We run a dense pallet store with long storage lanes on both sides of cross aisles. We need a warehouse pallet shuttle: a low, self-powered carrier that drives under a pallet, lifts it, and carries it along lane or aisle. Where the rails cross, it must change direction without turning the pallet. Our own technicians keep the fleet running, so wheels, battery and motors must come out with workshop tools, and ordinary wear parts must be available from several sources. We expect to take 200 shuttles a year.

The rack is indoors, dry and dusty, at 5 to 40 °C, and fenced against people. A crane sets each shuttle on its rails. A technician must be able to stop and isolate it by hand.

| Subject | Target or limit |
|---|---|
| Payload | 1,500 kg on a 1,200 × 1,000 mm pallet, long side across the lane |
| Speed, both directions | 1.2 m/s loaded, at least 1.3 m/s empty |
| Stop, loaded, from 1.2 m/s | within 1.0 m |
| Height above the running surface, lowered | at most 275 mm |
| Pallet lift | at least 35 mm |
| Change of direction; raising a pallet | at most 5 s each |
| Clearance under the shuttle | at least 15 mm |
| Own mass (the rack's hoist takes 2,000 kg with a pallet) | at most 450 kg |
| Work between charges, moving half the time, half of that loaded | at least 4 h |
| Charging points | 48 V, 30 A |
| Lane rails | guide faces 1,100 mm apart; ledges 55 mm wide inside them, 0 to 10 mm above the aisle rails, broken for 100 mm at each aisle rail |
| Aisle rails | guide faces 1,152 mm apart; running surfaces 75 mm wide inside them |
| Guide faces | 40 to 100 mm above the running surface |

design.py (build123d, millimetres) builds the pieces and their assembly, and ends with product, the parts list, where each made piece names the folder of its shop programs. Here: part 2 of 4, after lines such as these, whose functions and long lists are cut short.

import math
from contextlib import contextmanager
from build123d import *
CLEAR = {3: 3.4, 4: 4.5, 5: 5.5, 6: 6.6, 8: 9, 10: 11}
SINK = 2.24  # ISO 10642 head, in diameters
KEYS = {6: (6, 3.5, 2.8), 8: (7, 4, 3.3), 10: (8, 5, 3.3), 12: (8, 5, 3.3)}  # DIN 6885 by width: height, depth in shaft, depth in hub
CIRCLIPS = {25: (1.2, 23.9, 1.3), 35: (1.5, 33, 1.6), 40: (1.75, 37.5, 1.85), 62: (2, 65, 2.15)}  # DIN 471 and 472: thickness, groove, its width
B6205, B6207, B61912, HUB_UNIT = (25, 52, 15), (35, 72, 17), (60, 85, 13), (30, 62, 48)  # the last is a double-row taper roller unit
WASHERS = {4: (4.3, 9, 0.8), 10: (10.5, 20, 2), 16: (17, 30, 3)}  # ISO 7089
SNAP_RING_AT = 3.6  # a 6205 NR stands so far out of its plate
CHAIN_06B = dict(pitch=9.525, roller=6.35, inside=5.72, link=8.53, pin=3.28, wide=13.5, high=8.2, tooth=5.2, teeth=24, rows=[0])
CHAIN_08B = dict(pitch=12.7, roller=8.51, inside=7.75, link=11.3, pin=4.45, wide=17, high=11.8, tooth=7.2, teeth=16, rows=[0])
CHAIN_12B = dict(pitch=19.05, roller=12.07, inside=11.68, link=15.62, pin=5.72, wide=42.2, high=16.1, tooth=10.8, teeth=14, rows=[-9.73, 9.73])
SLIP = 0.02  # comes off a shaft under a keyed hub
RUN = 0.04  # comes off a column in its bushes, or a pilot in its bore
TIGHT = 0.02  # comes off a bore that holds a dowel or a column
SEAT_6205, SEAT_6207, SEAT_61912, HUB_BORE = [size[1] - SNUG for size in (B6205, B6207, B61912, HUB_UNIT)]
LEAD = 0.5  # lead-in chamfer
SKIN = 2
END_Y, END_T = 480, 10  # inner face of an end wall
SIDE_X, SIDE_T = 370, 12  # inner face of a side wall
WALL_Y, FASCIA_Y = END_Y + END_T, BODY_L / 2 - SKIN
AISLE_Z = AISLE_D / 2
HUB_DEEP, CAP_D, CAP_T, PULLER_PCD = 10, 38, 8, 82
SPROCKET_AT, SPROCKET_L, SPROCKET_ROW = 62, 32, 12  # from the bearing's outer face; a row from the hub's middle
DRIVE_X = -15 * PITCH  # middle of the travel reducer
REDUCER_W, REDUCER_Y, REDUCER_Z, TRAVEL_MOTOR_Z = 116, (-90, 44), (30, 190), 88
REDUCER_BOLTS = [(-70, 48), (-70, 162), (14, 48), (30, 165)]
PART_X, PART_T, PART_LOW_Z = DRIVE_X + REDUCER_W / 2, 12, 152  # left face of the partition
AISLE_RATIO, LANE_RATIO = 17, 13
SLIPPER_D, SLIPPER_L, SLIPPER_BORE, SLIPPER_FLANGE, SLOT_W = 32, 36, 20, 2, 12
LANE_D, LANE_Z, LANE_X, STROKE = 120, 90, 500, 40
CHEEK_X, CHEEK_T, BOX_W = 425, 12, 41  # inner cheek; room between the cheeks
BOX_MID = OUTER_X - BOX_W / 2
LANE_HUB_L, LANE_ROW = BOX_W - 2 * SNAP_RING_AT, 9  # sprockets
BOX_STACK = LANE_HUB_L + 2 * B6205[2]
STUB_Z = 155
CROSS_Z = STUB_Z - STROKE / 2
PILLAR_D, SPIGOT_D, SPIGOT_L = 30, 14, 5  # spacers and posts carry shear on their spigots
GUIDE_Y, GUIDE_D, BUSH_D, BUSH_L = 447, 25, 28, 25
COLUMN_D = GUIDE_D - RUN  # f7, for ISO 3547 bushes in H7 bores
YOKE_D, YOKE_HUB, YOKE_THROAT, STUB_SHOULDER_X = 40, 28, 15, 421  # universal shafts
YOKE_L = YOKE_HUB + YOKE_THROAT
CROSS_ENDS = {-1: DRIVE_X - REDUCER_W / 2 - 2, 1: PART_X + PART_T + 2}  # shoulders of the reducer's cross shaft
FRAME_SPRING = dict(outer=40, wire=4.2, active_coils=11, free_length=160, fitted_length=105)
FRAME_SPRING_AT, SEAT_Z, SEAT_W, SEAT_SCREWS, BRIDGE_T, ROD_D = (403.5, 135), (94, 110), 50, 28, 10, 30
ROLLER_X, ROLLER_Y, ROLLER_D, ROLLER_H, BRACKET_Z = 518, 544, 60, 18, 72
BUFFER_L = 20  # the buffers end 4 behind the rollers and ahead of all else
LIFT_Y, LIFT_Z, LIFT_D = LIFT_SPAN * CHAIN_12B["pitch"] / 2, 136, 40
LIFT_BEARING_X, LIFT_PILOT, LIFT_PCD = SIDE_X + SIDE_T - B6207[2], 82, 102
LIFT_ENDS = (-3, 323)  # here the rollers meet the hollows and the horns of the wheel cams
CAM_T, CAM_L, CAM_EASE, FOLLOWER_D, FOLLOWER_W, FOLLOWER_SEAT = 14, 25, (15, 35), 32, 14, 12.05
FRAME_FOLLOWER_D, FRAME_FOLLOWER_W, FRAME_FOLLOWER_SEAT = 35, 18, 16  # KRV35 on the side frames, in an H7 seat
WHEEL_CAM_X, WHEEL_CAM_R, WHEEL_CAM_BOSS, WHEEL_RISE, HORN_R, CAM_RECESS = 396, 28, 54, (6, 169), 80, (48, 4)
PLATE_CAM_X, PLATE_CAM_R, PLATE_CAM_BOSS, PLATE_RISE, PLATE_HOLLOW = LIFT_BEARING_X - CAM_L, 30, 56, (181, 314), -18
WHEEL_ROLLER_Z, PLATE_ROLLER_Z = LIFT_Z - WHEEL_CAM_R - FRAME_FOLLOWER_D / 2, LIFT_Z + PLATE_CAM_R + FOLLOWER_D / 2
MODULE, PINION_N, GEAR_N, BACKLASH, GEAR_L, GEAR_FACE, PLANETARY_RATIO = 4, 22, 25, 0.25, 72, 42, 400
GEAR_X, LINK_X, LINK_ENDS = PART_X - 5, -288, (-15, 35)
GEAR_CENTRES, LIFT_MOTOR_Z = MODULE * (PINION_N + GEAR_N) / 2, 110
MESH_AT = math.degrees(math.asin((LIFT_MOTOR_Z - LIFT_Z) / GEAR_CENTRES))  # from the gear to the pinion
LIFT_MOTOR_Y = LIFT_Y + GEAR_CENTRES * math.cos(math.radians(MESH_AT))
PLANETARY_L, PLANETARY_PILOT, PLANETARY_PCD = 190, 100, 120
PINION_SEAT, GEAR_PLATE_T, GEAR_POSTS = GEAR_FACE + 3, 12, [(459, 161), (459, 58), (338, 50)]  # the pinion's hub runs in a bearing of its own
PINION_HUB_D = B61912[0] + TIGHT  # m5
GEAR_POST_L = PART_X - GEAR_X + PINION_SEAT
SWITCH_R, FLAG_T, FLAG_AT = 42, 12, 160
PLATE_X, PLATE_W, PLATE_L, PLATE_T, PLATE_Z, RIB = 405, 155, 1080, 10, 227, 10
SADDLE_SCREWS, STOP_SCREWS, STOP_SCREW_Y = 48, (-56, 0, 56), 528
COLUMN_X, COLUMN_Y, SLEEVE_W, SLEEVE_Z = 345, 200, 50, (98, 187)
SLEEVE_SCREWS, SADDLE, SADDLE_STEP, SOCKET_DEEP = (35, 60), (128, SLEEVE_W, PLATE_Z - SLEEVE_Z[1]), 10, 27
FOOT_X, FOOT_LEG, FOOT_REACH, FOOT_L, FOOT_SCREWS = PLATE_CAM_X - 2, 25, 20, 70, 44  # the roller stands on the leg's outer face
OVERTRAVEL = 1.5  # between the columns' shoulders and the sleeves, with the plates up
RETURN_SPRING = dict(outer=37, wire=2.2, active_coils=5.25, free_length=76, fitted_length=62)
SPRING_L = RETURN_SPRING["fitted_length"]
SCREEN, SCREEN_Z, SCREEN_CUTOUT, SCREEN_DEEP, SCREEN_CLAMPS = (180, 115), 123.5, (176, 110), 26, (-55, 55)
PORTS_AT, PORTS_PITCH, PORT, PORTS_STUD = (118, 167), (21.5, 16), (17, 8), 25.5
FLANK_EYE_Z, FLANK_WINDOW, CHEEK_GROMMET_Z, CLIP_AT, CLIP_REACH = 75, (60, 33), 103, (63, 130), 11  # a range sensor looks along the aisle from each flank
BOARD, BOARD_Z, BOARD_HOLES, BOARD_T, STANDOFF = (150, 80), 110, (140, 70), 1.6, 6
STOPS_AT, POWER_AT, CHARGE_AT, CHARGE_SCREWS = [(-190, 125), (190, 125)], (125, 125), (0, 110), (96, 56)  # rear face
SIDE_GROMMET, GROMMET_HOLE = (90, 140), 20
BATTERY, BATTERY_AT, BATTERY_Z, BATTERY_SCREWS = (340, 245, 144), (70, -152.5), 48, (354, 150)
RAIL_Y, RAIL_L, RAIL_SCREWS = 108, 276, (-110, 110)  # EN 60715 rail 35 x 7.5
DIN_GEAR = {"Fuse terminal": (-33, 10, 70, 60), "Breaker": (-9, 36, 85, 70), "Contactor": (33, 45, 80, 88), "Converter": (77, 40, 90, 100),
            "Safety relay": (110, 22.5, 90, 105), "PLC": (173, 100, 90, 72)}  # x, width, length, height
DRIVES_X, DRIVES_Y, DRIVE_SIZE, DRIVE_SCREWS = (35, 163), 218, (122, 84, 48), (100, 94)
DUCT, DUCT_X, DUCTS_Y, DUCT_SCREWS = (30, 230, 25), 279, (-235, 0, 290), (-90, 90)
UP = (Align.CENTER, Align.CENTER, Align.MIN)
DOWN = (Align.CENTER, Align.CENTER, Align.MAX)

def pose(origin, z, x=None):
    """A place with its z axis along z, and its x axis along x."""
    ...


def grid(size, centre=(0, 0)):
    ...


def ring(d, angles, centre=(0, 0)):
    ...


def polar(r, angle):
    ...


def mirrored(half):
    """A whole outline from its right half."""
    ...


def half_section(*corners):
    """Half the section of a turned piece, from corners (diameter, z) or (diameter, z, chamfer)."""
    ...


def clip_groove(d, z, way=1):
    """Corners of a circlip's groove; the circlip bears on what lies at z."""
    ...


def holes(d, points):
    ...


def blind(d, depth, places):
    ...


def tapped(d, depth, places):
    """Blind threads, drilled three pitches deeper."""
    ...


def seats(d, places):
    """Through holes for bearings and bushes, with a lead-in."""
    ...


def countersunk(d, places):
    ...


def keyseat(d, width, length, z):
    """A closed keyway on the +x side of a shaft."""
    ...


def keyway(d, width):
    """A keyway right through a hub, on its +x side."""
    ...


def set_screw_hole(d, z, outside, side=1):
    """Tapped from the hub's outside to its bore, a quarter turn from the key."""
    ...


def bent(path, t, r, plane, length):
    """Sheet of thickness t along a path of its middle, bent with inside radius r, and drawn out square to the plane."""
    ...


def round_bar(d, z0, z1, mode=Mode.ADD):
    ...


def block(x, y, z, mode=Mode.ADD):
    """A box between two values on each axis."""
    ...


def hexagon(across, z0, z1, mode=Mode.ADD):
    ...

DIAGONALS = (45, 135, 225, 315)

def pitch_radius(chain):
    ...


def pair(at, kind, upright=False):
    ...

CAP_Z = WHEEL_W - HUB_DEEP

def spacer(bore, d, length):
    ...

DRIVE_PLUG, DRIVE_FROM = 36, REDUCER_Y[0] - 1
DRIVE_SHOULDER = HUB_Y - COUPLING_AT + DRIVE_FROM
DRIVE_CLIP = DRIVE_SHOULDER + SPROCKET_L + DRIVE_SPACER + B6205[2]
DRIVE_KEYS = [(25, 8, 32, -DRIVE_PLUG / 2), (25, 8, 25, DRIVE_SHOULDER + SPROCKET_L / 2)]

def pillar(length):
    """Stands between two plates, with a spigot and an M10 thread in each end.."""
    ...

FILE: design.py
def make_spring_seat():
    """The spring stands on z, at z = 0."""
    back, high = SIDE_X + SIDE_T - FRAME_SPRING_AT[0], SEAT_Z[1] - SEAT_Z[0]
    with BuildPart() as seat:
        block((back, back + 40), (-SEAT_W / 2, SEAT_W / 2), (-high, 0))
        countersunk(8, [pose((0, 0, -high), (0, 0, -1))])
        tapped(8, 16, [pose((back, k * SEAT_SCREWS / 2, -high / 2), (-1, 0, 0)) for k in (-1, 1)])
    return seat.part


def make_spring_rod():
    """Keeps the spring straight.."""
    long = FRAME_SPRING["fitted_length"] + BRIDGE_T
    with BuildPart() as rod:
        revolve(half_section((0, 0), (ROD_D, 0), (ROD_D, long, 2), (0, long)))
        tapped(8, 18, [pose((0, 0, 0), (0, 0, -1))])
    return rod.part


BRIDGE_HOLES = [(CHEEK_X + CHEEK_T / 2 - FRAME_SPRING_AT[0], k * SEAT_SCREWS / 2) for k in (-1, 1)]


def make_spring_bridge():
    """The spring's axis is z.."""
    with BuildPart() as bridge:
        with BuildSketch():
            with Locations((10, 0)):
                RectangleRounded(60, SEAT_W, 4)
        extrude(amount=BRIDGE_T)
        Hole(ROD_D / 2 + 1)
        countersunk(8, [(*p, BRIDGE_T) for p in BRIDGE_HOLES])
    return bridge.part


def coil(outer, wire, fitted_length, **_):
    with BuildPart() as spring:
        round_bar(outer, 0, fitted_length)
        Hole(outer / 2 - wire)
    return spring.part


def make_frame_spring():
    return coil(**FRAME_SPRING)


OUTER_BEARING_X = BOX_MID + BOX_STACK / 2
LANE_COLLAR = LANE_X - OUTER_BEARING_X
LANE_NOSE = 0.5 - LANE_COLLAR - CAP_Z
LANE_KEYS = [(25, 8, 25, (LANE_NOSE - LANE_COLLAR) / 2), (25, 8, 25, BOX_STACK / 2)]


def make_lane_axle():
    """z runs inward from the outer bearing.."""
    d, end = B6205[0], BOX_STACK + 3
    with BuildPart() as axle:
        revolve(half_section((0, LANE_NOSE), (d - SLIP, LANE_NOSE, LEAD), (d - SLIP, -LANE_COLLAR), (32, -LANE_COLLAR), (32, 0), (d, 0),
                             *clip_groove(d, BOX_STACK), (d, end, LEAD), (0, end)))
        for seat in LANE_KEYS:
            keyseat(*seat)
        tapped(8, 16, [pose((0, 0, LANE_NOSE), (0, 0, -1))])
    return axle.part


STUB_COLLAR = BOX_MID - BOX_STACK / 2 - STUB_SHOULDER_X
STUB_KEYS = [(20, 6, 22, -STUB_COLLAR - YOKE_HUB / 2 + 0.5), (25, 8, 25, BOX_STACK / 2)]


def make_drive_stub():
    """Takes the universal shaft. z runs outward from the inner bearing.."""
    d, nose, end = B6205[0], 1 - STUB_COLLAR - YOKE_HUB, BOX_STACK + 3.5
    with BuildPart() as stub:
        revolve(half_section((0, nose), (20 - SLIP, nose, LEAD), (20 - SLIP, -STUB_COLLAR), (32, -STUB_COLLAR), (32, 0), (d, 0),
                             *clip_groove(d, BOX_STACK), (d, end, LEAD), (0, end)))
        for seat in STUB_KEYS:
            keyseat(*seat)
    return stub.part


# ---------------------------------------------------------------- lift
LIFT_HALF = WHEEL_CAM_X + CAM_L
CAM_CLIP = LIFT_HALF - CAM_RECESS[1]
LIFT_KEYS = [(LIFT_D, 12, 70, GEAR_X - GEAR_L / 2), (LIFT_D, 12, 45, LINK_X + sum(LINK_ENDS) / 2)]
# The cams have square-ended keys, so their seats run on past the circlips
PLATE_CAM_KEYS = {s: (LIFT_D, 12, 18, s * (PLATE_CAM_X + 9.5)) for s in (-1, 1)}
WHEEL_CAM_KEYS = {s: (B6207[0], 10, 20, s * (WHEEL_CAM_X + CAM_CLIP) / 2) for s in (-1, 1)}
LIFT_SEATS = (LIFT_KEYS + [(d, width, length + width, z) for d, width, length, z in PLATE_CAM_KEYS.values()]
              + [(d, width, length + 2 * width, z + s * width / 2) for s, (d, width, length, z) in WHEEL_CAM_KEYS.items()])
LIFT_CLIPS = [(-PLATE_CAM_X, 1), (LINK_X + LINK_ENDS[0], -1), (LINK_X + LINK_ENDS[1], 1), (GEAR_X - GEAR_L, -1), (GEAR_X, 1), (PLATE_CAM_X, -1)]  # face, side


def make_lift_shaft():
    """z is the product's x. Every hub lies between circlips or against a bearing.."""
    d, body, seat = B6207[0], LIFT_D - RUN, LIFT_BEARING_X + B6207[2]
    end = [(body, LIFT_BEARING_X, LEAD), (d, LIFT_BEARING_X), (d, seat), (d - RUN, seat + 2), *clip_groove(d - RUN, CAM_CLIP), (d - RUN, LIFT_HALF, LEAD), (0, LIFT_HALF)]
    with BuildPart() as shaft:
        revolve(half_section(*[(c[0], -c[1], *c[2:]) for c in reversed(end)], *[c for z, way in LIFT_CLIPS for c in clip_groove(body, z, way)], *end))
        for key_seat in LIFT_SEATS:
            keyseat(*key_seat)
    return shaft.part


def make_cam_spacer():
    return spacer(B6207[0] + 0.2, 45, WHEEL_CAM_X - LIFT_BEARING_X - B6207[2])


LIFT_FLANGE = 10


def make_lift_housing():
    """z = 0 lies on the side wall's inner face.."""
    bore, floor, pilot = SEAT_6207, LIFT_BEARING_X - SIDE_X, LIFT_PILOT - RUN
    with BuildPart() as housing:
        revolve(half_section((62, -LIFT_FLANGE), (114, -LIFT_FLANGE, LEAD), (114, 0), (pilot, 0), (pilot, SIDE_T, 1), (bore, SIDE_T, 1), (bore, floor), (62, floor)))
        holes(6, ring(LIFT_PCD, DIAGONALS))
    return housing.part


def cam_outline(base, follower, rise, hollow, at, horn=0):
    """The roller stands at the angle 'at' when the lift is at 0. From its hollow the track dwells, rises by the stroke on six tangent arcs,
    and dwells again. Between the first arc and the last the roller's force keeps one arm about the shaft, so the torque is even.."""
    roller, top, hollow, stop = follower / 2, base + STROKE, at + hollow, at + LIFT_ENDS[1]
    start, end = at + rise[0], at + rise[1]
    first, last = start + CAM_EASE[0], end - CAM_EASE[1]
    normals, shares = [start, *[first + (last - first) * k / 4 for k in range(5)], end], (0, 1, 1, 1, 1, 1, 0)
    gains = [(shares[k] + shares[k + 1]) * math.tan(math.radians(normals[k + 1] - normals[k]) / 2) for k in range(6)]
    arm = STROKE / sum(gains)
    track = [polar(base + arm * sum(gains[:k]), normal) + polar(arm * shares[k], normal + 90) for k, normal in enumerate(normals)]
    tip = horn or top
    back = hollow + 360 - math.degrees(math.asin(roller / tip))
    corners, foot = [polar(tip, back)], polar(base + roller, hollow) + polar(roller, hollow - 90)
    with BuildSketch() as outline:
        with BuildLine():
            CenterArc((0, 0), base, hollow, start - hollow)
            for a, b, normal in zip(track, track[1:], normals):
                TangentArc(a, b, tangent=polar(1, normal + 90))
            CenterArc((0, 0), top, end, (stop if horn else back) - end)
            if horn:
                front = stop + math.degrees(math.acos(((top + roller) ** 2 + horn ** 2 - roller ** 2) / (2 * (top + roller) * horn)))
                corners.append(polar(horn, front))
                TangentArc(polar(top, stop), corners[1], tangent=polar(1, stop + 90))
                CenterArc((0, 0), horn, front, back - front)
            Line(corners[0], foot)
            TangentArc(foot, polar(base, hollow), tangent=polar(1, hollow + 180))
        make_face()
        fillet([v for v in outline.vertices() if any(v.distance_to(corner) < 0.01 for corner in corners)], 2)
    return outline.sketch


def wheel_cam_outline():
    return cam_outline(WHEEL_CAM_R, FRAME_FOLLOWER_D, WHEEL_RISE, LIFT_ENDS[0], 180, HORN_R)


def plate_cam_outline():
    return cam_outline(PLATE_CAM_R, FOLLOWER_D, PLATE_RISE, PLATE_HOLLOW, 0)


def cam(outline, bore, key, boss, way, recess=(0, 0)):
    """z = 0 is the disc's free face."""
    wide, deep = recess
    mouth = [(wide, 0), (wide, deep), (bore, deep)] if deep else [(bore + 2 * LEAD, 0), (bore, LEAD)]
    with BuildPart() as disc:
        extrude(outline, CAM_T, dir=(0, 0, way))
        round_bar(boss, *sorted((0, way * CAM_L)))
        revolve(half_section(*[(d, way * z) for d, z in ((0, 0), *mouth, (bore, CAM_L - LEAD), (bore + 2 * LEAD, CAM_L), (0, CAM_L))]), mode=Mode.SUBTRACT)
        keyway(bore, key)
    return disc.part


def make_left_wheel_cam():
    return cam(wheel_cam_outline(), B6207[0], 10, WHEEL_CAM_BOSS, 1, CAM_RECESS)


def make_right_wheel_cam():
    return cam(wheel_cam_outline(), B6207[0], 10, WHEEL_CAM_BOSS, -1, CAM_RECESS)


def make_left_plate_cam():
    return cam(plate_cam_outline(), LIFT_D, 12, PLATE_CAM_BOSS, -1)


def make_right_plate_cam():
    return cam(plate_cam_outline(), LIFT_D, 12, PLATE_CAM_BOSS, 1)


def make_flag():
    """Passes the three position switches.."""
    with BuildPart() as flag:
        with BuildSketch():
            Circle(30)
            with Locations(Rot(0, 0, FLAG_AT)):
                Rectangle(SWITCH_R + 7, 14, align=(Align.MIN, Align.CENTER))
        extrude(amount=FLAG_T)
        seats(LIFT_D, [(0, 0, FLAG_T)])
        keyway(LIFT_D, 12)
        set_screw_hole(6, FLAG_T / 2, 30, -1)
    return flag.part


GEAR_HUB, ROOT_R, PINION_SCREW_Z = 64, 2.3, 65


def spur(teeth, hub):
    """Module 4, 20 degrees, a tooth on +x.."""
    pitch = MODULE * teeth / 2
    base, tip, root = pitch * math.cos(math.radians(20)), pitch + MODULE, pitch - 1.25 * MODULE
    involute = lambda r: math.tan(a := math.acos(min(base / r, 1))) - a
    half = lambda r: math.degrees((math.pi * MODULE / 2 - BACKLASH / 2) / (2 * pitch) + involute(pitch) - involute(r))
    radii = [base + (tip - base) * (k / 6) ** 2 for k in range(7)]
    foot = half(base) + math.degrees(0.38 * MODULE / root)
    with BuildPart() as gear:
        with BuildSketch() as outline:
            with BuildLine():
                for k in range(teeth):
                    at = lambda r, a: ring(2 * r, [360 * k / teeth + a])[0]
                    RadiusArc(at(root, -foot), at(base, -half(base)), ROOT_R)
                    Spline(*[at(r, -half(r)) for r in radii])
                    ThreePointArc(at(tip, -half(tip)), at(tip, 0), at(tip, half(tip)))
                    Spline(*[at(r, half(r)) for r in reversed(radii)])
                    RadiusArc(at(base, half(base)), at(root, foot), ROOT_R)
                    ThreePointArc(at(root, foot), at(root, 180 / teeth), at(root, 360 / teeth - foot))
            make_face()
        extrude(outline.sketch, GEAR_FACE)
        revolve(half_section((0, GEAR_FACE), *hub, (0, GEAR_L)))
        revolve(half_section((0, 0), (LIFT_D + 2, 0), (LIFT_D, 1), (LIFT_D, GEAR_L - 1), (LIFT_D + 2, GEAR_L), (0, GEAR_L)), mode=Mode.SUBTRACT)
        keyway(LIFT_D, 12)
    return gear.part


def make_lift_gear():
    return spur(GEAR_N, [(GEAR_HUB, GEAR_FACE), (GEAR_HUB, GEAR_L)])


def make_lift_pinion():
    with BuildPart() as pinion:
        add(spur(PINION_N, [(68, GEAR_FACE), (68, PINION_SEAT), (PINION_HUB_D, PINION_SEAT), (PINION_HUB_D, GEAR_L, 1)]))
        set_screw_hole(6, PINION_SCREW_Z, PINION_HUB_D / 2, -1)
    return pinion.part


def make_gear_plate():
    """x and y as on the partition."""
    centre = (LIFT_MOTOR_Y, LIFT_MOTOR_Z)
    upper, lower, front = [Vector(p) for p in GEAR_POSTS]
    with BuildPart() as plate:
        with BuildSketch() as outline:
            with Locations(centre):
                Circle(57)
            for post_at in (upper, lower, front):
                SlotCenterPoint((post_at + Vector(centre)) / 2, post_at, PILLAR_D + 4)
            fillet([v for v in outline.vertices() if abs(v.distance_to(centre) - 57) < 0.01 and len([e for e in outline.edges() if e.distance_to(v) < 0.01
                                                                                                   and e.geom_type == GeomType.LINE])], 8)
        extrude(amount=GEAR_PLATE_T)
        seats(SEAT_61912, [(*centre, GEAR_PLATE_T)])
        holes(SPIGOT_D, GEAR_POSTS)
    return plate.part


def make_gear_post():
    return pillar(GEAR_POST_L)


# On a plate x runs outward from its middle
SADDLE_HOLES = [(k * SADDLE_SCREWS / 2, s * COLUMN_Y) for s in (-1, 1) for k in (-1, 1)]
FOOT_HOLES = [(FOOT_X + FOOT_REACH / 2 - PLATE_X, s * LIFT_Y + k * FOOT_SCREWS / 2) for s in (-1, 1) for k in (-1, 1)]
STOP_HOLES = [(x, s * STOP_SCREW_Y) for s in (-1, 1) for x in STOP_SCREWS]  # for pallet stops, closed by screws from below


def make_lifting_plate():
    with BuildPart() as plate:
        Box(PLATE_W, PLATE_L, PLATE_T, align=UP)
        countersunk(10, [(*p, PLATE_T) for p in SADDLE_HOLES + FOOT_HOLES])
        holes(8, STOP_HOLES)
    return plate.part


def make_plate_rib():
    with BuildPart() as rib:
        Box(RIB, PLATE_L, RIB)
    return rib.part


RIB_ROOM = PLATE_X - PLATE_W / 2 + RIB + 1  # saddles and feet step down inside this x, for the plate's rib
SADDLE_BORE = 7  # for the screw's head


def make_saddle():
    """The column stands on z, pressed into a deep socket that takes the plate's tilting moment. It steps up over the side wall."""
    long, wide, high = SADDLE
    edge, bore = -SLEEVE_W / 2, COLUMN_D - 2 * TIGHT
    with BuildPart() as saddle:
        block((edge, edge + long), (-wide / 2, wide / 2), (0, high))
        block((edge, RIB_ROOM - COLUMN_X), (-wide, wide), (high - RIB - 1, high), Mode.SUBTRACT)
        block((SIDE_X - COLUMN_X - 1, edge + long), (-wide, wide), (0, SADDLE_STEP), Mode.SUBTRACT)
        with Locations((0, 0, high)):
            CounterBoreHole(CLEAR[6] / 2, 5.5, SADDLE_BORE)
        revolve(half_section((0, 0), (bore + 2 * LEAD, 0), (bore, LEAD), (bore, SOCKET_DEEP), (0, SOCKET_DEEP)), mode=Mode.SUBTRACT)
        holes(10, [(PLATE_X - COLUMN_X + k * SADDLE_SCREWS / 2, 0) for k in (-1, 1)])
    return saddle.part


def make_lift_foot():
    """Hangs under the plate. The roller's axis is x: a seat for its plain shank, then M12 x 1.5.."""
    top, over, low, step = PLATE_Z - PLATE_ROLLER_Z, FOLLOWER_D / 2 + 3, -15, RIB_ROOM - FOOT_X
    with BuildPart() as foot:
        with BuildSketch(Plane.XZ):
            Polygon((-FOOT_LEG, low), (0, low), (0, over), (FOOT_REACH, over), (FOOT_REACH, top), (step, top), (step, top - RIB - 1), (-FOOT_LEG, top - RIB - 1), align=None)
        extrude(amount=FOOT_L / 2, both=True)
        blind(12, FOOT_LEG, [pose((0, 0, 0), (1, 0, 0))])
        blind(FOLLOWER_SEAT, 11.5, [pose((0, 0, 0), (1, 0, 0))])
        holes(10, [(FOOT_REACH / 2, k * FOOT_SCREWS / 2) for k in (-1, 1)])
    return foot.part


SLEEVE_H = SLEEVE_Z[1] - SLEEVE_Z[0]


def make_lift_sleeve():
    """Round toward the middle of the vehicle; +x lies on the side wall."""
    back = SIDE_X - COLUMN_X
    with BuildPart() as sleeve:
        with BuildSketch():
            Circle(SLEEVE_W / 2)
            Rectangle(back, SLEEVE_W, align=(Align.MIN, Align.CENTER))
        extrude(amount=SLEEVE_H)
        revolve(half_section((0, 0), (BUSH_D + 1, 0), (BUSH_D, LEAD), (BUSH_D, SLEEVE_H - LEAD), (BUSH_D + 1, SLEEVE_H), (0, SLEEVE_H)), mode=Mode.SUBTRACT)
        tapped(8, 15.5, [pose((back, y, z), (1, 0, 0)) for y, z in grid(SLEEVE_SCREWS, (0, SLEEVE_H / 2))])
    return sleeve.part


COLUMN_L = SPRING_L + SLEEVE_H + SOCKET_DEEP


def make_lift_column():
    """Also the limit bolt: the spring stands on its head at z = 0, and its shoulder keeps the plate from being lifted off.."""
    d, shoulder = COLUMN_D, SPRING_L - STROKE - OVERTRAVEL
    with BuildPart() as column:
        revolve(half_section((0, -5), (40, -5, LEAD), (40, 0), (31, 0), (31, shoulder), (d, shoulder), (d, COLUMN_L, 1), (0, COLUMN_L)))
        tapped(6, 17, [(0, 0, COLUMN_L)])
    return column.part


def make_return_spring():
    return coil(**RETURN_SPRING)


# ---------------------------------------------------------------- standard parts
SOCKET = {3: 2.5, 4: 3, 5: 4, 6: 5, 8: 6, 10: 8}


def make_cap_screw(d, length):
    head = {3: 5.5, 4: 7, 5: 8.5, 6: 10, 8: 13, 10: 16}[d]
    with BuildPart() as screw:
        revolve(half_section((0, -length), (d, -length), (d, 0), (head, 0), (head, d, 0.1 * d), (0, d)))
        hexagon(SOCKET[d], 0.45 * d, d, Mode.SUBTRACT)
    return screw.part


def make_button_screw(d, length):
    head, high = {4: (7.6, 2.2), 5: (9.5, 2.75), 6: (10.5, 3.3)}[d]
    with BuildPart() as screw:
        revolve(half_section((0, -length), (d, -length), (d, 0), (head, 0), (head, 0.15 * high), (0.85 * head, 0.55 * high), (0.8 * d, high), (0, high)))
        hexagon(SOCKET[d - 1], 0.3 * high, high, Mode.SUBTRACT)
    return screw.part


def make_countersunk_screw(d, length):
    with BuildPart() as screw:
        revolve(half_section((0, -length), (d, -length), (d, -(SINK - 1) * d / 2), (SINK * d, 0), (0, 0)))
        hexagon(SOCKET[d - 2], -0.4 * d, 0, Mode.SUBTRACT)
    return screw.part


def make_hexagon_screw(d, length):
    across, high = {8: (13, 5.3), 10: (16, 6.4)}[d]
    with BuildPart() as screw:
        round_bar(d, -length, 0)
        hexagon(across, 0, high)
    return screw.part


def make_set_screw(d, length):
    with BuildPart() as screw:
        revolve(half_section((0, -length), (d, -length, 0.1 * d), (d, 0), (0, 0)))
        hexagon(d / 2, -0.4 * length, 0, Mode.SUBTRACT)
    return screw.part


def make_nut(d, across, high):
    with BuildPart() as nut:
        hexagon(across, 0, high)
        Hole(d / 2)
    return nut.part


def make_nylon_nut():
    with BuildPart() as nut:
        hexagon(16, 0, 8.4)
        round_bar(15, 8.4, 11.4)
        Hole(5)
    return nut.part


def make_shaft_nut():
    with BuildPart() as nut:
        revolve(half_section((30, 0), (38, 0), (45, 1.5), (45, 9, 1), (30, 9)))
        with PolarLocations(22.5, 4):
            Box(4, 5, 20, mode=Mode.SUBTRACT)
    return nut.part


def make_cable_clip():
    """Its screw stands on z; the cable runs along y."""
    with BuildPart() as clip:
        with BuildSketch(Plane.XZ):
            with Locations((-CLIP_REACH, 3.5)):
                Circle(3.5)
            with Locations((-CLIP_REACH, 0)):
                Rectangle(CLIP_REACH + 6, 1.6, align=(Align.MIN, Align.MIN))
            with Locations((-CLIP_REACH, 3.5)):
                Circle(2, mode=Mode.SUBTRACT)
        extrude(amount=6, both=True)
        Hole(CLEAR[5] / 2)
    return clip.part


def make_clinch_nut():
    with BuildPart() as nut:
        revolve(half_section((6, -0.9), (8.7, -0.9), (8.7, 0), (11, 0), (11, 4), (6, 4)))
    return nut.part


def make_weld_stud():
    with BuildPart() as stud:
        revolve(half_section((0, 0), (5.5, 0), (5.5, 1), (4, 1), (4, 10, 0.4), (0, 10)))
    return stud.part


def make_pin(d, length):
    with BuildPart() as pin:
        revolve(half_section((0, 0), (d, 0), (d, length, 0.1 * d), (0, length)))
    return pin.part


def make_tube(bore, d, length):
    with BuildPart() as tube:
        round_bar(d, 0, length)
        Hole(bore / 2)
    return tube.part


def make_key(width, length):
    with BuildPart() as key:
        with BuildSketch():
            SlotOverall(length, width)
        extrude(amount=KEYS[width][0])
    return key.part


def make_square_key(width, length):
    with BuildPart() as key:
        Box(length, width, KEYS[width][0], align=UP)
    return key.part


def make_circlip(d):
    thick, floor, _ = CIRCLIPS[d]
    free = floor + (7.6 if floor < d else -10)
    with BuildPart() as clip:
        with BuildSketch():
            Circle(max(floor, free) / 2)
            Circle(min(floor, free) / 2, mode=Mode.SUBTRACT)
            Rectangle(d / 6, d, align=(Align.CENTER, Align.MAX), mode=Mode.SUBTRACT)
        extrude(amount=thick)
    return clip.part


def make_inner_ring(size):
    bore, d, wide = size
    return make_tube(bore, bore + 0.32 * (d - bore), wide)


def make_outer_ring(size, snap_ring=False):
    """With its seals, which lie a little deep."""
    bore, d, wide = size
    rim, land = bore + 0.32 * (d - bore) + 0.1, d - 0.28 * (d - bore)
    collar = [(d, SNAP_RING_AT - 1.1), (d + 6, SNAP_RING_AT - 1.1), (d + 6, SNAP_RING_AT), (d, SNAP_RING_AT)] * snap_ring
    with BuildPart() as outer:
        revolve(half_section((rim, 0.7), (land, 0.7), (land, 0), (d, 0), *collar, (d, wide), (land, wide), (land, wide - 0.7), (rim, wide - 0.7)))
    return outer.part


def make_follower_stud():
    """Cam follower KRV32; z = 0 lies on what carries it."""
    with BuildPart() as stud:
        revolve(half_section((0, -24), (12, -24), (12, 0), (22, 0), (22, 0.6), (18, 0.6), (18, 14.6), (22, 14.6), (22, 15.2), (0, 15.2)))
        hexagon(6, 10, 16, Mode.SUBTRACT)
    return stud.part


def make_follower_ring():
    with BuildPart() as roller:
        round_bar(FOLLOWER_D, 0.65, 0.55 + FOLLOWER_W)
        Hole(9.03)
    return roller.part


def make_frame_follower_stud():
    """Cam follower KRV35."""
    d = FRAME_FOLLOWER_SEAT
    with BuildPart() as stud:
        revolve(half_section((0, -32.5), (d, -32.5), (d, 0), (27.6, 0), (27.6, 0.8), (21, 0.8), (21, 18.8), (27.6, 18.8), (27.6, 19.6), (0, 19.6)))
        hexagon(8, 14, 20, Mode.SUBTRACT)
    return stud.part


def make_frame_follower_ring():
    with BuildPart() as roller:
        round_bar(FRAME_FOLLOWER_D, 0.85, 0.75 + FRAME_FOLLOWER_W)
        Hole(10.53)
    return roller.part


def make_roller_sleeve():
    """z = 0 lies under the bracket."""
    with BuildPart() as sleeve:
        revolve(half_section((10, 0), (18, 0), (18, -2), (16, -2), (16, -2 - ROLLER_H), (18, -2 - ROLLER_H), (18, -4 - ROLLER_H), (10, -4 - ROLLER_H)))
    return sleeve.part


def make_guide_roller():
    with BuildPart() as roller:
        revolve(half_section((16.1, -2.05), (ROLLER_D, -2.05, 2), (ROLLER_D, -1.95 - ROLLER_H, 2), (16.1, -1.95 - ROLLER_H)))
    return roller.part


def make_eye_bolt():
    with BuildPart() as eye:
        revolve(half_section((0, -13), (8, -13), (8, 0), (20, 0), (20, 4), (12, 7), (0, 7)))
        with Locations(pose((0, 0, 18), (0, 1, 0))):
            Torus(14, 3.9)
    return eye.part


def make_buffer():
    with BuildPart() as buffer:
        revolve(half_section((0, -14), (6, -14), (6, 0), (25, 0), (23, BUFFER_L, 2), (0, BUFFER_L)))
    return buffer.part


def make_grommet(wall):
    with BuildPart() as grommet:
        revolve(half_section((15, -1.5, 1), (24, -1.5), (24, 0), (GROMMET_HOLE, 0), (GROMMET_HOLE, wall), (21.4, wall), (GROMMET_HOLE, wall + 1.5), (15, wall + 1.5, 1)))
    return grommet.part


def make_standoff():
    with BuildPart() as standoff:
        hexagon(5.5, 0, STANDOFF)
        round_bar(3, -6, 0)
        blind(3, 5, [(0, 0, STANDOFF)])
    return standoff.part


# ---------------------------------------------------------------- chains and sprockets
def make_sprocket(chain, rows, bore, key, hub, ends):
    """A tooth gap and the keyway point along +x."""
    r, seat, step = pitch_radius(chain), 0.51 * chain["roller"], 360 / chain["teeth"]
    with BuildPart() as sprocket:
        with BuildSketch(mode=Mode.PRIVATE) as teeth:
            with BuildLine():
                for k in range(chain["teeth"]):
                    centre, after = ring(2 * r, [k * step, (k + 1) * step])
                    lip = ring(2 * seat, [k * step + a for a in (245, 180, 115)], centre)
                    ThreePointArc(*lip)
                    Polyline(lip[2], *ring(2 * r + 0.6 * chain["roller"], [(k + a) * step for a in (0.45, 0.55)]), *ring(2 * seat, [(k + 1) * step + 245], after))
            make_face()
        for z in rows:
            extrude(Pos(0, 0, z) * teeth.sketch, chain["tooth"] / 2, both=True)
        round_bar(hub, *ends)
        Hole(bore / 2)
        keyway(bore, key)
    return sprocket.part


def make_aisle_sprocket(*sides):
    return make_sprocket(CHAIN_08B, [s * SPROCKET_ROW for s in sides], 25, 8, 42, (-SPROCKET_L / 2, SPROCKET_L / 2))


def make_lane_sprocket(*sides):
    return make_sprocket(CHAIN_06B, [s * LANE_ROW for s in sides], 25, 8, 42, (-LANE_HUB_L / 2, LANE_HUB_L / 2))


LINK_HUB = 60


def make_link_sprocket():
    return make_sprocket(CHAIN_12B, CHAIN_12B["rows"], LIFT_D, 12, LINK_HUB, LINK_ENDS)


def make_chain(chain, span, turn=0):
    """Round two equal sprockets, at the origin and span pitches along x, whose teeth are turned by turn degrees."""
    p, n, r, wide = chain["pitch"], chain["teeth"], pitch_radius(chain), chain["wide"]
    pins = []
    for k in range(2 * span + n):
        far, s = divmod((k - turn * n / 360) % (2 * span + n), span + n / 2)
        x, y = (s * p, r) if s < span else ring(2 * r, [90 - (s - span) * 360 / n], (span * p, 0))[0]
        pins.append(Vector(span * p - x, -y) if far else Vector(x, y))
    with BuildSketch() as plate:
        SlotCenterToCenter(p, chain["high"])
    ends = [(-p / 2, 0), (p / 2, 0)]
    with BuildPart() as inner:
        for z in chain["rows"]:
            for s in (-1, 1):
                extrude(Pos(0, 0, z + s * chain["inside"] / 2) * plate.sketch, s * (chain["link"] - chain["inside"]) / 2)
            with Locations(*[(*e, z) for e in ends]):
                Cylinder(chain["roller"] / 2, chain["inside"])
        holes(chain["pin"] + 0.4, ends)
    with BuildPart() as outer:
        for s in (-1, 1):
            extrude(Pos(0, 0, s * (chain["rows"][-1] + chain["link"] / 2 + 0.05)) * plate.sketch, s * 1.55)
        with Locations(*ends):
            Cylinder(chain["pin"] / 2, wide)
    places = [Location((a + b) / 2, (0, 0, math.degrees(math.atan2(b.Y - a.Y, b.X - a.X)))) for a, b in zip(pins, pins[1:] + pins[:1])]
    return Part(Compound([solid.moved(at) for k, at in enumerate(places) for solid in (inner, outer)[k % 2].part.solids()]).wrapped)


# ---------------------------------------------------------------- universal shafts
def fork():
    """About a cross at the origin; its pin lies on x and its shank on -z."""
    with BuildSketch(Plane.YZ) as side:
        Circle(8)
        Polygon((-8, 0), (-8, -YOKE_THROAT), (8, -YOKE_THROAT), (8, 0), align=None)
    extrude(side.sketch, YOKE_D / 2, both=True)
    Cylinder(YOKE_D / 2, YOKE_D, mode=Mode.INTERSECT)
    Box(21.2, YOKE_D, YOKE_D, mode=Mode.SUBTRACT)
    round_bar(YOKE_D, -YOKE_THROAT - 8, -YOKE_THROAT)
    Cylinder(4.53, YOKE_D + 2, rotation=(0, 90, 0), mode=Mode.SUBTRACT)


def make_hub_yoke():
    with BuildPart() as yoke:
        fork()
        round_bar(YOKE_D, -YOKE_L, -YOKE_THROAT)
        round_bar(20, -YOKE_L, -YOKE_THROAT, Mode.SUBTRACT)
        block((0, 10 + KEYS[6][2]), (-3, 3), (-YOKE_L, -YOKE_THROAT), Mode.SUBTRACT)
        set_screw_hole(6, YOKE_HUB / 2 - YOKE_L, YOKE_D / 2)
    return yoke.part


def make_cross():
    with BuildPart() as cross:
        Box(21, 21, 14)
        Cylinder(4.5, YOKE_D - 2, rotation=(0, 90, 0))
        Cylinder(4.5, YOKE_D - 2, rotation=(90, 0, 0))
    return cross.part


def cross_centres(side):
    return Vector(CROSS_ENDS[side] + side * YOKE_L, 0, CROSS_Z), Vector(side * (STUB_SHOULDER_X - YOKE_L), 0, STUB_Z)


def make_sleeve_yoke(side):
    inner, outer = cross_centres(side)
    end = 25 - round(abs(outer.X - inner.X))
    with BuildPart() as yoke:
        fork()
        round_bar(30, end, -YOKE_THROAT)
        hexagon(18.1, end, end + 35, Mode.SUBTRACT)
    return yoke.part


def make_sliding_yoke():
    with BuildPart() as yoke:
        fork()
        hexagon(18, -55, -YOKE_THROAT)
    return yoke.part

# ---------------------------------------------------------------- motors and reducers
TRAVEL_MOTOR = dict(flange=110, pilot=95, pcd=130, bolt=8, long=170, plugs=(86, 126))  # it has room to be drawn off its reducer
LIFT_MOTOR = dict(flange=80, pilot=70, pcd=90, bolt=6, long=170, plugs=(70, 115))
MOTOR_SHAFT, MOTOR_FLANGE = (19, 35), 12


def make_motor(flange, pilot, pcd, bolt, long, plugs):
    """Servo motor with brake and encoder under the cap; the shaft points along +z, the two plugs stand on +y."""
    bolts = ring(pcd, DIAGONALS)
    with BuildPart() as motor:
        with BuildSketch():
            RectangleRounded(flange, flange, 6)
        extrude(amount=-MOTOR_FLANGE)
        with BuildSketch(Plane.XY.offset(-MOTOR_FLANGE)):
            Rectangle(flange - 2, flange - 2)
            Rectangle(pcd - 2 * bolt - 2, pcd - 2 * bolt - 2, rotation=45, mode=Mode.INTERSECT)
        extrude(amount=MOTOR_FLANGE + 30 - long)
        round_bar(0.76 * flange, -long, 30 - long)
        round_bar(pilot, 0, 3)
        for back in plugs:
            block((-13, 13), (flange / 2 - 2, flange / 2 + 26), (-back - 13, 13 - back))
        holes(CLEAR[bolt], bolts)
        round_bar(MOTOR_SHAFT[0] + 0.1, -20, 3, Mode.SUBTRACT)
        round_bar(0.5 * flange + 1, 45 - long, -20, Mode.SUBTRACT)
    return motor.part


def make_motor_rotor(flange, long, **_):
    d, out = MOTOR_SHAFT
    with BuildPart() as rotor:
        round_bar(d, -21, out)
        round_bar(0.5 * flange, 45.05 - long, -20.05)
        block((0, d / 2 + 2.5), (-3, 3), (8, out - 2))
    return rotor.part


def make_reducer_input(reach):
    """Takes the motor's keyed shaft."""
    d, out = MOTOR_SHAFT
    with BuildPart() as hub:
        round_bar(48, 5, 8)
        round_bar(40, 5, out + 3)
        round_bar(24, out + 3, reach)
        round_bar(d, 5, out, Mode.SUBTRACT)
        block((0, d / 2 + 2.8), (-3, 3), (5, out), Mode.SUBTRACT)
    return hub.part


TRAVEL_INPUT = pose((0, REDUCER_Y[1], TRAVEL_MOTOR_Z), (0, -1, 0))
TRAVEL_MOTOR_BOLTS = [TRAVEL_INPUT * Pos(*p) for p in ring(TRAVEL_MOTOR["pcd"], DIAGONALS)]
CROSS_KEYS = {side: CROSS_ENDS[side] + side * (YOKE_HUB / 2 - 0.5) for side in (-1, 1)}


def make_travel_reducer():
    """x runs from its middle; y and z are the product's."""
    half = REDUCER_W / 2
    with BuildPart() as case:
        block((-half, half), REDUCER_Y, REDUCER_Z)
        fillet(case.edges().filter_by(Axis.X), 8)
        block((-30, 30), (-52, 28), (45, 178), Mode.SUBTRACT)
        with Locations(pose((0, 0, CROSS_Z), (1, 0, 0))):
            round_bar(46 - RUN, half, half + 8)
            Hole(12.55)
        with Locations(TRAVEL_INPUT):
            round_bar(TRAVEL_MOTOR["pilot"], 0, 4, Mode.SUBTRACT)
            round_bar(48.1, 0, 8.05, Mode.SUBTRACT)
            round_bar(40.1, 0, 46, Mode.SUBTRACT)
        blind(44.1, 40, [pose((0, REDUCER_Y[0], AISLE_Z), (0, -1, 0))])
        blind(8, 17, [at * Rot(180, 0, 0) for at in TRAVEL_MOTOR_BOLTS])
        blind(10, 17, [pose((half, y, z), (1, 0, 0)) for y, z in REDUCER_BOLTS])
    return case.part


def make_aisle_output():
    """A hollow shaft."""
    with BuildPart() as output:
        round_bar(50, -0.95, 0)
        round_bar(44, -40, 0)
        round_bar(56, -65, -39.1)
        round_bar(25, -DRIVE_PLUG - 1, 0, Mode.SUBTRACT)
        block((0, 12.5 + KEYS[8][2]), (-4, 4), (-DRIVE_PLUG - 1, 0), Mode.SUBTRACT)
    return output.part


def make_lane_output():
    """z is the product's x.."""
    with BuildPart() as output:
        round_bar(25, CROSS_ENDS[-1], CROSS_ENDS[1])
        round_bar(20, CROSS_ENDS[-1] - YOKE_HUB + 1, CROSS_ENDS[1] + YOKE_HUB - 1)
        round_bar(53.6, DRIVE_X - 29.9, DRIVE_X + 29.9)
        for side, z in CROSS_KEYS.items():
            block((0, side * 12.5), (-3, 3), (z - 11, z + 11))
    return output.part


def make_planetary():
    """z = 0 is its mounting face."""
    with BuildPart() as case:
        revolve(half_section((LIFT_D + 0.1, 10), (PLANETARY_PILOT, 10, 1), (PLANETARY_PILOT, 0), (140, 0, 1), (140, -105, 3), (118, -105), (118, -150, 3),
                             (24.1, -150), (24.1, -70), (100, -70), (100, -20), (LIFT_D + 0.1, -20)))
        block((-45, 45), (-45, 45), (-PLANETARY_L, -150))
        round_bar(LIFT_MOTOR["pilot"], -PLANETARY_L, 4 - PLANETARY_L, Mode.SUBTRACT)
        round_bar(48.1, -PLANETARY_L, 8.05 - PLANETARY_L, Mode.SUBTRACT)
        round_bar(40.1, -PLANETARY_L, 38.05 - PLANETARY_L, Mode.SUBTRACT)
        round_bar(24.1, -PLANETARY_L, -150, Mode.SUBTRACT)
        blind(10, 20, ring(PLANETARY_PCD, [a - MESH_AT for a in DIAGONALS]))
        blind(6, 15, [pose((*p, -PLANETARY_L), (0, 0, -1)) for p in ring(LIFT_MOTOR["pcd"], DIAGONALS)])
    return case.part


PINION_AT = PART_X + PART_T - GEAR_X


def make_planetary_output():
    """The planet carrier with its keyed shaft.."""
    with BuildPart() as output:
        round_bar(98, -69.9, -20.1)
        round_bar(LIFT_D - RUN, -21, PINION_AT + GEAR_L)
        round_bar(48, 11, PINION_AT)
        block((0, LIFT_D / 2 + 3), (-6, 6), (PINION_AT + 4, PINION_AT + GEAR_L - 3))
    return output.part


# ---------------------------------------------------------------- electrics
def make_battery():
    """With two mounting ears, two sunk grips and the plug on +y."""
    long, wide, high = BATTERY
    with BuildPart() as pack:
        Box(long, wide, high, align=UP)
        fillet(pack.edges().filter_by(Axis.Z), 4)
        Box(long + 28, BATTERY_SCREWS[1] + 30, 3, align=UP)
        holes(CLEAR[6], grid(BATTERY_SCREWS))
        for x in (-long / 2 + 30, long / 2 - 30):
            block((x - 12, x + 12), (-55, 55), (high - 8, high), Mode.SUBTRACT)
            block((x - 4, x + 4), (-55, 55), (high - 4, high))
        block((1 - long / 2, 50 - long / 2), (wide / 2 - 4, wide / 2 + 8), (15, 45))
    return pack.part


def make_din_rail():
    with BuildPart() as rail:
        with BuildSketch(Plane.YZ):
            Polygon(*mirrored([(13.5, 0), (13.5, 6.5), (17.5, 6.5), (17.5, 7.5), (12.5, 7.5), (12.5, 1)]), align=None)
        extrude(amount=RAIL_L / 2, both=True)
        holes(CLEAR[4], [(x, 0) for x in RAIL_SCREWS])
    return rail.part


def make_cable_duct():
    wide, long, high = DUCT
    with BuildPart() as duct:
        Box(wide, long, high, align=UP)
        block((1.5 - wide / 2, wide / 2 - 1.5), (-long, long), (2, high), Mode.SUBTRACT)
        with Locations((0, 0, 8)):
            with GridLocations(1, 20, 1, 11):
                Box(wide, 6, high, align=UP, mode=Mode.SUBTRACT)
        holes(CLEAR[3], [(0, y) for y in DUCT_SCREWS])
    return duct.part


def make_din_gear(name):
    """Clips on the rail, whose top is z = 0."""
    _, wide, long, high = DIN_GEAR[name]
    half = [(17.5, 0), (17.5, -1), (16.9, -1), (17.7, -3), (19, -3), (19, 0), (long / 2, 0), (long / 2, high - 20), (23, high - 20), (23, high)]
    with BuildPart() as case:
        with BuildSketch(Plane.YZ):
            Polygon(*mirrored([*half[:5], (19, 0.5), (long / 2, 0.5), *half[7:]]), align=None)
        extrude(amount=wide / 2, both=True)
        with Locations((0, 0, high - 20)):
            with GridLocations(9, long - 14, int(wide // 10), 2):
                Cylinder(2.5, 4, mode=Mode.SUBTRACT)
    return case.part


def make_servo_drive():
    """Power terminals along -y, signal plugs along +y.."""
    long, wide, high = DRIVE_SIZE
    with BuildPart() as drive:
        Box(long, DRIVE_SCREWS[1] + 10, 3.5, align=UP)
        Box(long, wide, high, align=UP)
        for s in (-1, 1):
            block((-50, 50), (s * 24, s * 38), (high, high + 10))
        with Locations((0, 0, high)):
            with GridLocations(1, 8, 1, 5):
                Box(long - 10, 2, 8, align=UP)
        holes(CLEAR[4], grid(DRIVE_SCREWS))
    return drive.part


def make_screen_case():
    """z = 0 lies on the fascia."""
    with BuildPart() as case:
        Box(SCREEN[0] + 5, SCREEN[1] + 5, 2.5, align=UP)
        Box(SCREEN_CUTOUT[0] - 1, SCREEN_CUTOUT[1] - 1, SCREEN_DEEP, align=DOWN)
        with Locations((0, 0, 1)):
            Box(SCREEN[0] + 2.4, SCREEN[1] + 2.4, 2, align=UP, mode=Mode.SUBTRACT)
        blind(4, 9, [pose((x, 0, -SCREEN_DEEP), (0, 0, -1)) for x in SCREEN_CLAMPS])
    return case.part


def make_screen_bed():
    """Foam tape under the rim of the glass.."""
    with BuildPart() as bed:
        Box(*SCREEN, 0.5, align=UP)
        Box(SCREEN[0] - 12, SCREEN[1] - 12, 0.5, align=UP, mode=Mode.SUBTRACT)
    return bed.part


def make_pane(wide, high, thick):
    with BuildPart() as pane:
        Box(wide, high, thick, align=UP)
    return pane.part


def make_lens(wide, high, domes):
    """A sensor's front, with its optics and its lamp as (y, diameter)."""
    with BuildPart() as lens:
        Box(wide, high, 0.8, align=UP)
        for y, d in domes:
            with Locations((0, y, 0.8)):
                Cone(d / 2, d / 2 - 1, 1.2, align=UP)
    return lens.part


def make_screen_clamp():
    reach = SCREEN_CUTOUT[1] / 2 + 2
    with BuildPart() as clamp:
        bent(mirrored([(reach, -SKIN), (reach, -SCREEN_DEEP - 1)]), 2, 1, Plane.YZ, 14)
        Hole(CLEAR[4] / 2)
    return clamp.part


def make_button_body():
    with BuildPart() as body:
        revolve(half_section((0, -28), (14, -28), (14, -15), (16, -15), (16, 0), (21, 0), (21, 2.5, 0.8), (18, 2.5), (18, 0.8), (0, 0.8)))
    return body.part


def make_button_cap():
    with BuildPart() as cap:
        revolve(half_section((0, 0.8), (18, 0.8), (18, 3, 0.4), (0, 3)))
    return cap.part


def make_stop_body():
    with BuildPart() as body:
        revolve(half_section((0, -40), (20, -40), (20, -13), (22, -13), (22, 0), (40, 0), (40, 2), (28, 2), (28, 10), (0, 10)))
    return body.part


def make_stop_head():
    with BuildPart() as head:
        revolve(half_section((0, 10), (18, 10), (18, 15), (30, 15), (30, 26, 3), (0, 26)))
    return head.part


def make_main_key():
    """The barrel of the main switch, with its key drawn.."""
    with BuildPart() as barrel:
        revolve(half_section((0, 10), (20, 10), (20, 16, 1), (0, 16)))
        block((-1, 1), (-4, 4), (12, 16), Mode.SUBTRACT)
    return barrel.part


def make_service_ports():
    """Four sockets in one block behind the fascia, whose inner face is z = 0."""
    with BuildPart() as ports:
        block((-20, 20), (-14, 14), (-18, 0))
        block((20, PORTS_STUD + 5), (-14, 14), (-2, 0))
        with Locations(*grid(PORTS_PITCH)):
            Box(PORT[0] - 0.4, PORT[1] - 0.4, SKIN, align=UP)
            Box(PORT[0] - 4, PORT[1] - 3, 16, mode=Mode.SUBTRACT)
        with Locations(*[(PORTS_STUD, k * PORTS_PITCH[1] / 2) for k in (-1, 1)]):
            CounterBoreHole(CLEAR[4] / 2, 3, 1)
    return ports.part


def make_aerial():
    """A knuckle on an SMA stud; the whip stands along +y."""
    with BuildPart() as aerial:
        round_bar(6.35, -10, 0)
        round_bar(11, 0, 13)
        with Locations(pose((0, 0, 7.5), (0, 1, 0))):
            round_bar(10.5, 0, 16)
            with Locations((0, 0, 16)):
                Cone(4.75, 4, 103, align=UP)
            with Locations((0, 0, 119)):
                Cone(4, 2, 8, align=UP)
    return aerial.part


def make_round_socket():
    with BuildPart() as socket:
        revolve(half_section((0, -18), (12, -18), (12, 0), (16, 0), (16, 4, 0.8), (10, 4), (10, 2), (0, 2)))
    return socket.part


def make_sensor(kind, wide, high, deep):
    """A box that stands on its back, with two threads along y."""
    with BuildPart() as case:
        Box(wide, high, deep, align=UP)
        fillet(case.edges().filter_by(Axis.Z), 1.5)
        blind(4, 8, [pose((*p, 0), (0, 0, -1)) for p in pair((0, 0), kind, True)])
    return case.part


def make_photo_eye():
    """z = 0 lies on the panel."""
    with BuildPart() as eye:
        revolve(half_section((0, -32), (16, -32), (16, -24), (18, -24), (18, 0), (20, 0), (20, 1.5, 0.5), (13, 1.5), (12, 0.5), (0, 0.5)))
    return eye.part


def make_position_switch():
    """Its face is z = 0.."""
    with BuildPart() as switch:
        revolve(half_section((0, 0), (12, 0), (12, 32), (10, 32), (10, 40), (0, 40)))
    return switch.part


def make_charge_block():
    with BuildPart() as pad:
        Box(112, 72, 12, align=UP)
        chamfer(pad.edges().group_by(Axis.Z)[-1], 3)
        Box(46, 52, 30, align=DOWN)
        add(make_charge_strips(), mode=Mode.SUBTRACT)
        blind(4, 8, [pose((*p, 0), (0, 0, -1)) for p in grid(CHARGE_SCREWS)])
    return pad.part


def make_charge_strips():
    with BuildPart() as strips:
        with Locations((0, -15, 9), (0, 15, 9)):
            Box(90, 18, 5, align=UP)
            Box(94, 22, 1.5, align=UP)  # a rim that is moulded in
    return strips.part


# ---------------------------------------------------------------- the kit: copies, bodies, joins and order
PLACES, BODIES, JOINS, JOINTS, COUPLES, FOLLOWERS, STOPS, LOOPS, SPRINGS = {}, {"body": []}, [], [], [], [], [], [], []
STEPS = [[]]
FLIP, BACK, X, Y, Z = Rot(180, 0, 0), (0, 0, -1), (1, 0, 0), (0, 1, 0), (0, 0, 1)
SIDES, ENDS = {-1: "left", 1: "right"}, {-1: "front", 1: "rear"}
HALF = {1: Location(), -1: Rot(0, 0, 180)}  # the left half is the right one turned round
FLANK = {s: HALF[s] * pose((0, 0, 0), X) for s in SIDES}  # seen from that side
WALL = {end: HALF[-end] * pose((0, -END_Y, 0), (0, -1, 0)) for end in ENDS}
FACE = {end: WALL[end] * Pos(0, 0, FASCIA_Y - END_Y) for end in ENDS}
PARTITION = FLANK[1] * Pos(0, 0, PART_X)


def point(at, *local):
    return [round(v, 4) for v in (at * Pos(*local or (0, 0, 0))).position]


def heading(at, way=Z):
    return [round(v, 6) for v in (at * Pos(*way)).position - at.position]


def on(frame, points, z=0, turn=Location()):
    return [frame * Pos(x, y, z) * turn for x, y in points]


def copy(name, at, body="body"):
    PLACES.setdefault(name, []).append(at)
    BODIES.setdefault(body, []).append(f"{name}-{len(PLACES[name])}")
    return BODIES[body][-1]


def placed(name, piece):
    return [(at, piece) for at in PLACES[name]]


def put(copies, way, travel):
    STEPS[-1].append({"put": copies, "from": list(way), "travel": travel} if STEPS[-1] else {"put": copies})


def fit(name, at, body="body", way=Z, travel=40, to=None, by="press"):
    """One copy in one step; it comes from way, in its own axes."""
    label = copy(name, at, body)
    put([label], heading(at, way), travel)
    if to:
        JOINS.append([label, to, by])
    return label


def fit_all(name, places, body="body", way=Z, travel=40, to=None, by="press"):
    labels = [copy(name, at, body) for at in places]
    put(labels, heading(places[0], way), travel)
    JOINS.extend([label, to, by] for label in labels if to)
    return labels


def unit(parts, at, way=Z, travel=40):
    """The parts of one bought unit, as (name, body), in one step."""
    labels = [copy(name, at, body) for name, body in parts]
    put(labels, heading(at, way), travel)
    return labels


@contextmanager
def group(name, way, travel):
    """Built on the bench, then put in as one."""
    STEPS.append([])
    yield
    steps = STEPS.pop()
    first = not STEPS[-1]
    STEPS[-1] += [{"group": name, "steps": steps}, {"put": [f"@{name}"], **({} if first else {"from": list(way), "travel": travel})}]


def hinge(name, parent, at, way=Z, **more):
    JOINTS.append({"name": name, "type": "hinge", "on": parent, "moves": name, "at": point(at), "axis": heading(at, way), **more})


def slide(name, body, parent, at, way, limits):
    JOINTS.append({"name": name, "type": "slide", "on": parent, "moves": body, "at": point(at), "axis": heading(at, way), "range": limits})


def screws(size, places, body="body"):
    """Screws, set screws and follower studs go in with medium threadlocker."""
    return fit_all(size, places, body, travel=int(size.split("x")[-1]) + 3)


def set_screw(d, length, hub, z, bore, body, side=1):
    return screws(f"Set screw M{d}x{length}", [hub * pose((0, side * (bore / 2 + length), z), (0, side, 0))], body)


def washered(size, places, body="body"):
    """Screws on plain washers."""
    d = int(size.split("M")[-1].split("x")[0])
    fit_all(f"Washer M{d}", places, body, travel=5)
    screws(size, [at * Pos(0, 0, WASHERS[d][2]) for at in places], body)


def key(shaft, seat, body, kind="Key"):
    d, width, length, z = seat
    return fit(f"{kind} {width}x{length}", shaft * pose((d / 2 - KEYS[width][1], 0, z), X, Z), body, travel=8)


def circlip(d, at, body, to, travel=8):
    return fit(f"Circlip {d}", at, body, travel=travel, to=to, by="snap")


def bearing(size, at, fixed, turning, way=Z, travel=25):
    return unit([(f"Bearing {size} outer", fixed), (f"Bearing {size} inner", turning)], at, way, travel)


def pressed(*pairs):
    """Bearing rings."""
    JOINS.extend([a, b, "press"] for a, b in pairs)


def chain(name, at, body, follows, drive, sprockets):
    label = copy(name, at, body)
    STEPS[-1].append({"put": [label], "in_place": "threaded"})  # closed by its connecting link
    COUPLES.append({"follows": follows, "drive": drive, "ratio": 1, "between": sprockets, "belt": label})


def tensioner(at, wall, count, body="body"):
    """It stands on a wall along z, and is screwed to it from behind."""
    with group(f"tensioner {len(PLACES.get('Short post', []) + PLACES.get('Long post', [])) + 1}", heading(at), 5):
        pin = fit(("Short post", "Long post")[count - 1], at, body)
        for k in range(count):
            fit("Chain slipper", at * Pos(0, 0, SLIPPER_FLANGE + k * SLIPPER_L), body, travel=count * SLIPPER_L + 2, to=pin)
    washered("Hexagon screw M10x25", [at * Pos(0, 0, -wall) * FLIP], body)


def geared(follows, drive, ratio, between, **more):
    COUPLES.append({"follows": follows, "drive": drive, "ratio": ratio, "between": between, **more})


def wheel(kind, at, shaft, seat, body):
    key(shaft, seat, body)
    with group(f"{kind} wheel {len(PLACES.get(kind + ' core', [])) + 1}".lower(), heading(at), 45):
        core = fit(f"{kind} core", at, body)
        tyre = copy(f"{kind} tread", at, body)
        STEPS[-1].append({"put": [tyre], "in_place": "poured"})
        JOINS.append([tyre, core, "overmould"])
    fit("Wheel cap", at * Pos(0, 0, CAP_Z), body, travel=15)
    screws("Countersunk screw M8x20", [at * Pos(0, 0, CAP_Z + CAP_T)], body)
    return tyre


def cam_follower(at, body, name, kind="Follower", travel=28):
    hinge(name, body, at)
    return unit([(f"{kind} stud", body), (f"{kind} ring", name)], at, travel=travel)[1]


# ---------------------------------------------------------------- 1. partition, reducers and motors
DRIVE_SHAFT = pose((DRIVE_X, DRIVE_FROM, AISLE_Z), (0, -1, 0), Z)
CROSS_SHAFT = pose((0, 0, CROSS_Z), X)
TRAVEL_MOTOR_AT = Pos(DRIVE_X, 0, 0) * TRAVEL_INPUT
PLANETARY_AT = pose((PART_X + PART_T, LIFT_MOTOR_Y, LIFT_MOTOR_Z), (-1, 0, 0))
LIFT_MOTOR_AT = PLANETARY_AT * Pos(0, 0, -PLANETARY_L) * Rot(0, 0, 180)
PINION_PHASE = (MESH_AT + 180 + (180 - (90 - MESH_AT) * GEAR_N) / PINION_N) % (360 / PINION_N)  # a gap faces the gear's tooth
PINION_SHAFT = PLANETARY_AT * Rot(0, 0, -PINION_PHASE)
TRAVEL_REACH, PLANETARY_REACH = REDUCER_Y[1] + 25.8, PLANETARY_L - 70


def fit_travel_drive():
    parts = [copy("Travel reducer", Pos(DRIVE_X, 0, 0)), copy("Travel input", TRAVEL_MOTOR_AT, "travel rotor"),
             copy("Aisle output", DRIVE_SHAFT, "aisle travel"), copy("Lane output", CROSS_SHAFT, "lane travel")]
    put(parts, (-1, 0, 0), 60)
    screws("Countersunk screw M10x25", on(PARTITION, REDUCER_BOLTS, PART_T))
    unit([("Travel motor", "body"), ("Travel rotor", "travel rotor")], TRAVEL_MOTOR_AT, BACK, 45)
    screws("Screw M8x25", on(TRAVEL_MOTOR_AT, ring(TRAVEL_MOTOR["pcd"], DIAGONALS), -MOTOR_FLANGE, FLIP))
    hinge("aisle travel", "body", DRIVE_SHAFT, BACK)
    hinge("travel rotor", "body", TRAVEL_MOTOR_AT, BACK)
    hinge("lane travel", "body", CROSS_SHAFT * Pos(0, 0, DRIVE_X))
    geared("travel rotor", "aisle travel", AISLE_RATIO, [parts[1], parts[2]], unit=True)
    geared("lane travel", "travel rotor", 1 / LANE_RATIO, [parts[3], parts[1]], unit=True)


def fit_drive_shaft():
    with group("drive shaft", heading(DRIVE_SHAFT), 45):
        shaft = fit("Drive shaft", DRIVE_SHAFT, "aisle travel")
        for seat in DRIVE_KEYS:
            key(DRIVE_SHAFT, seat, "aisle travel")
        fit("Twin sprocket", DRIVE_SHAFT * Pos(0, 0, DRIVE_SHOULDER + SPROCKET_L / 2), "aisle travel", travel=80)
        fit("Drive spacer", DRIVE_SHAFT * Pos(0, 0, DRIVE_SHOULDER + SPROCKET_L), "aisle travel", travel=50)
        outer, inner = bearing(6205, DRIVE_SHAFT * Pos(0, 0, DRIVE_CLIP - B6205[2]), "body", "aisle travel")
        circlip(25, DRIVE_SHAFT * Pos(0, 0, DRIVE_CLIP), "aisle travel", shaft)
    pressed((inner, shaft), (outer, "Front wall-1"))
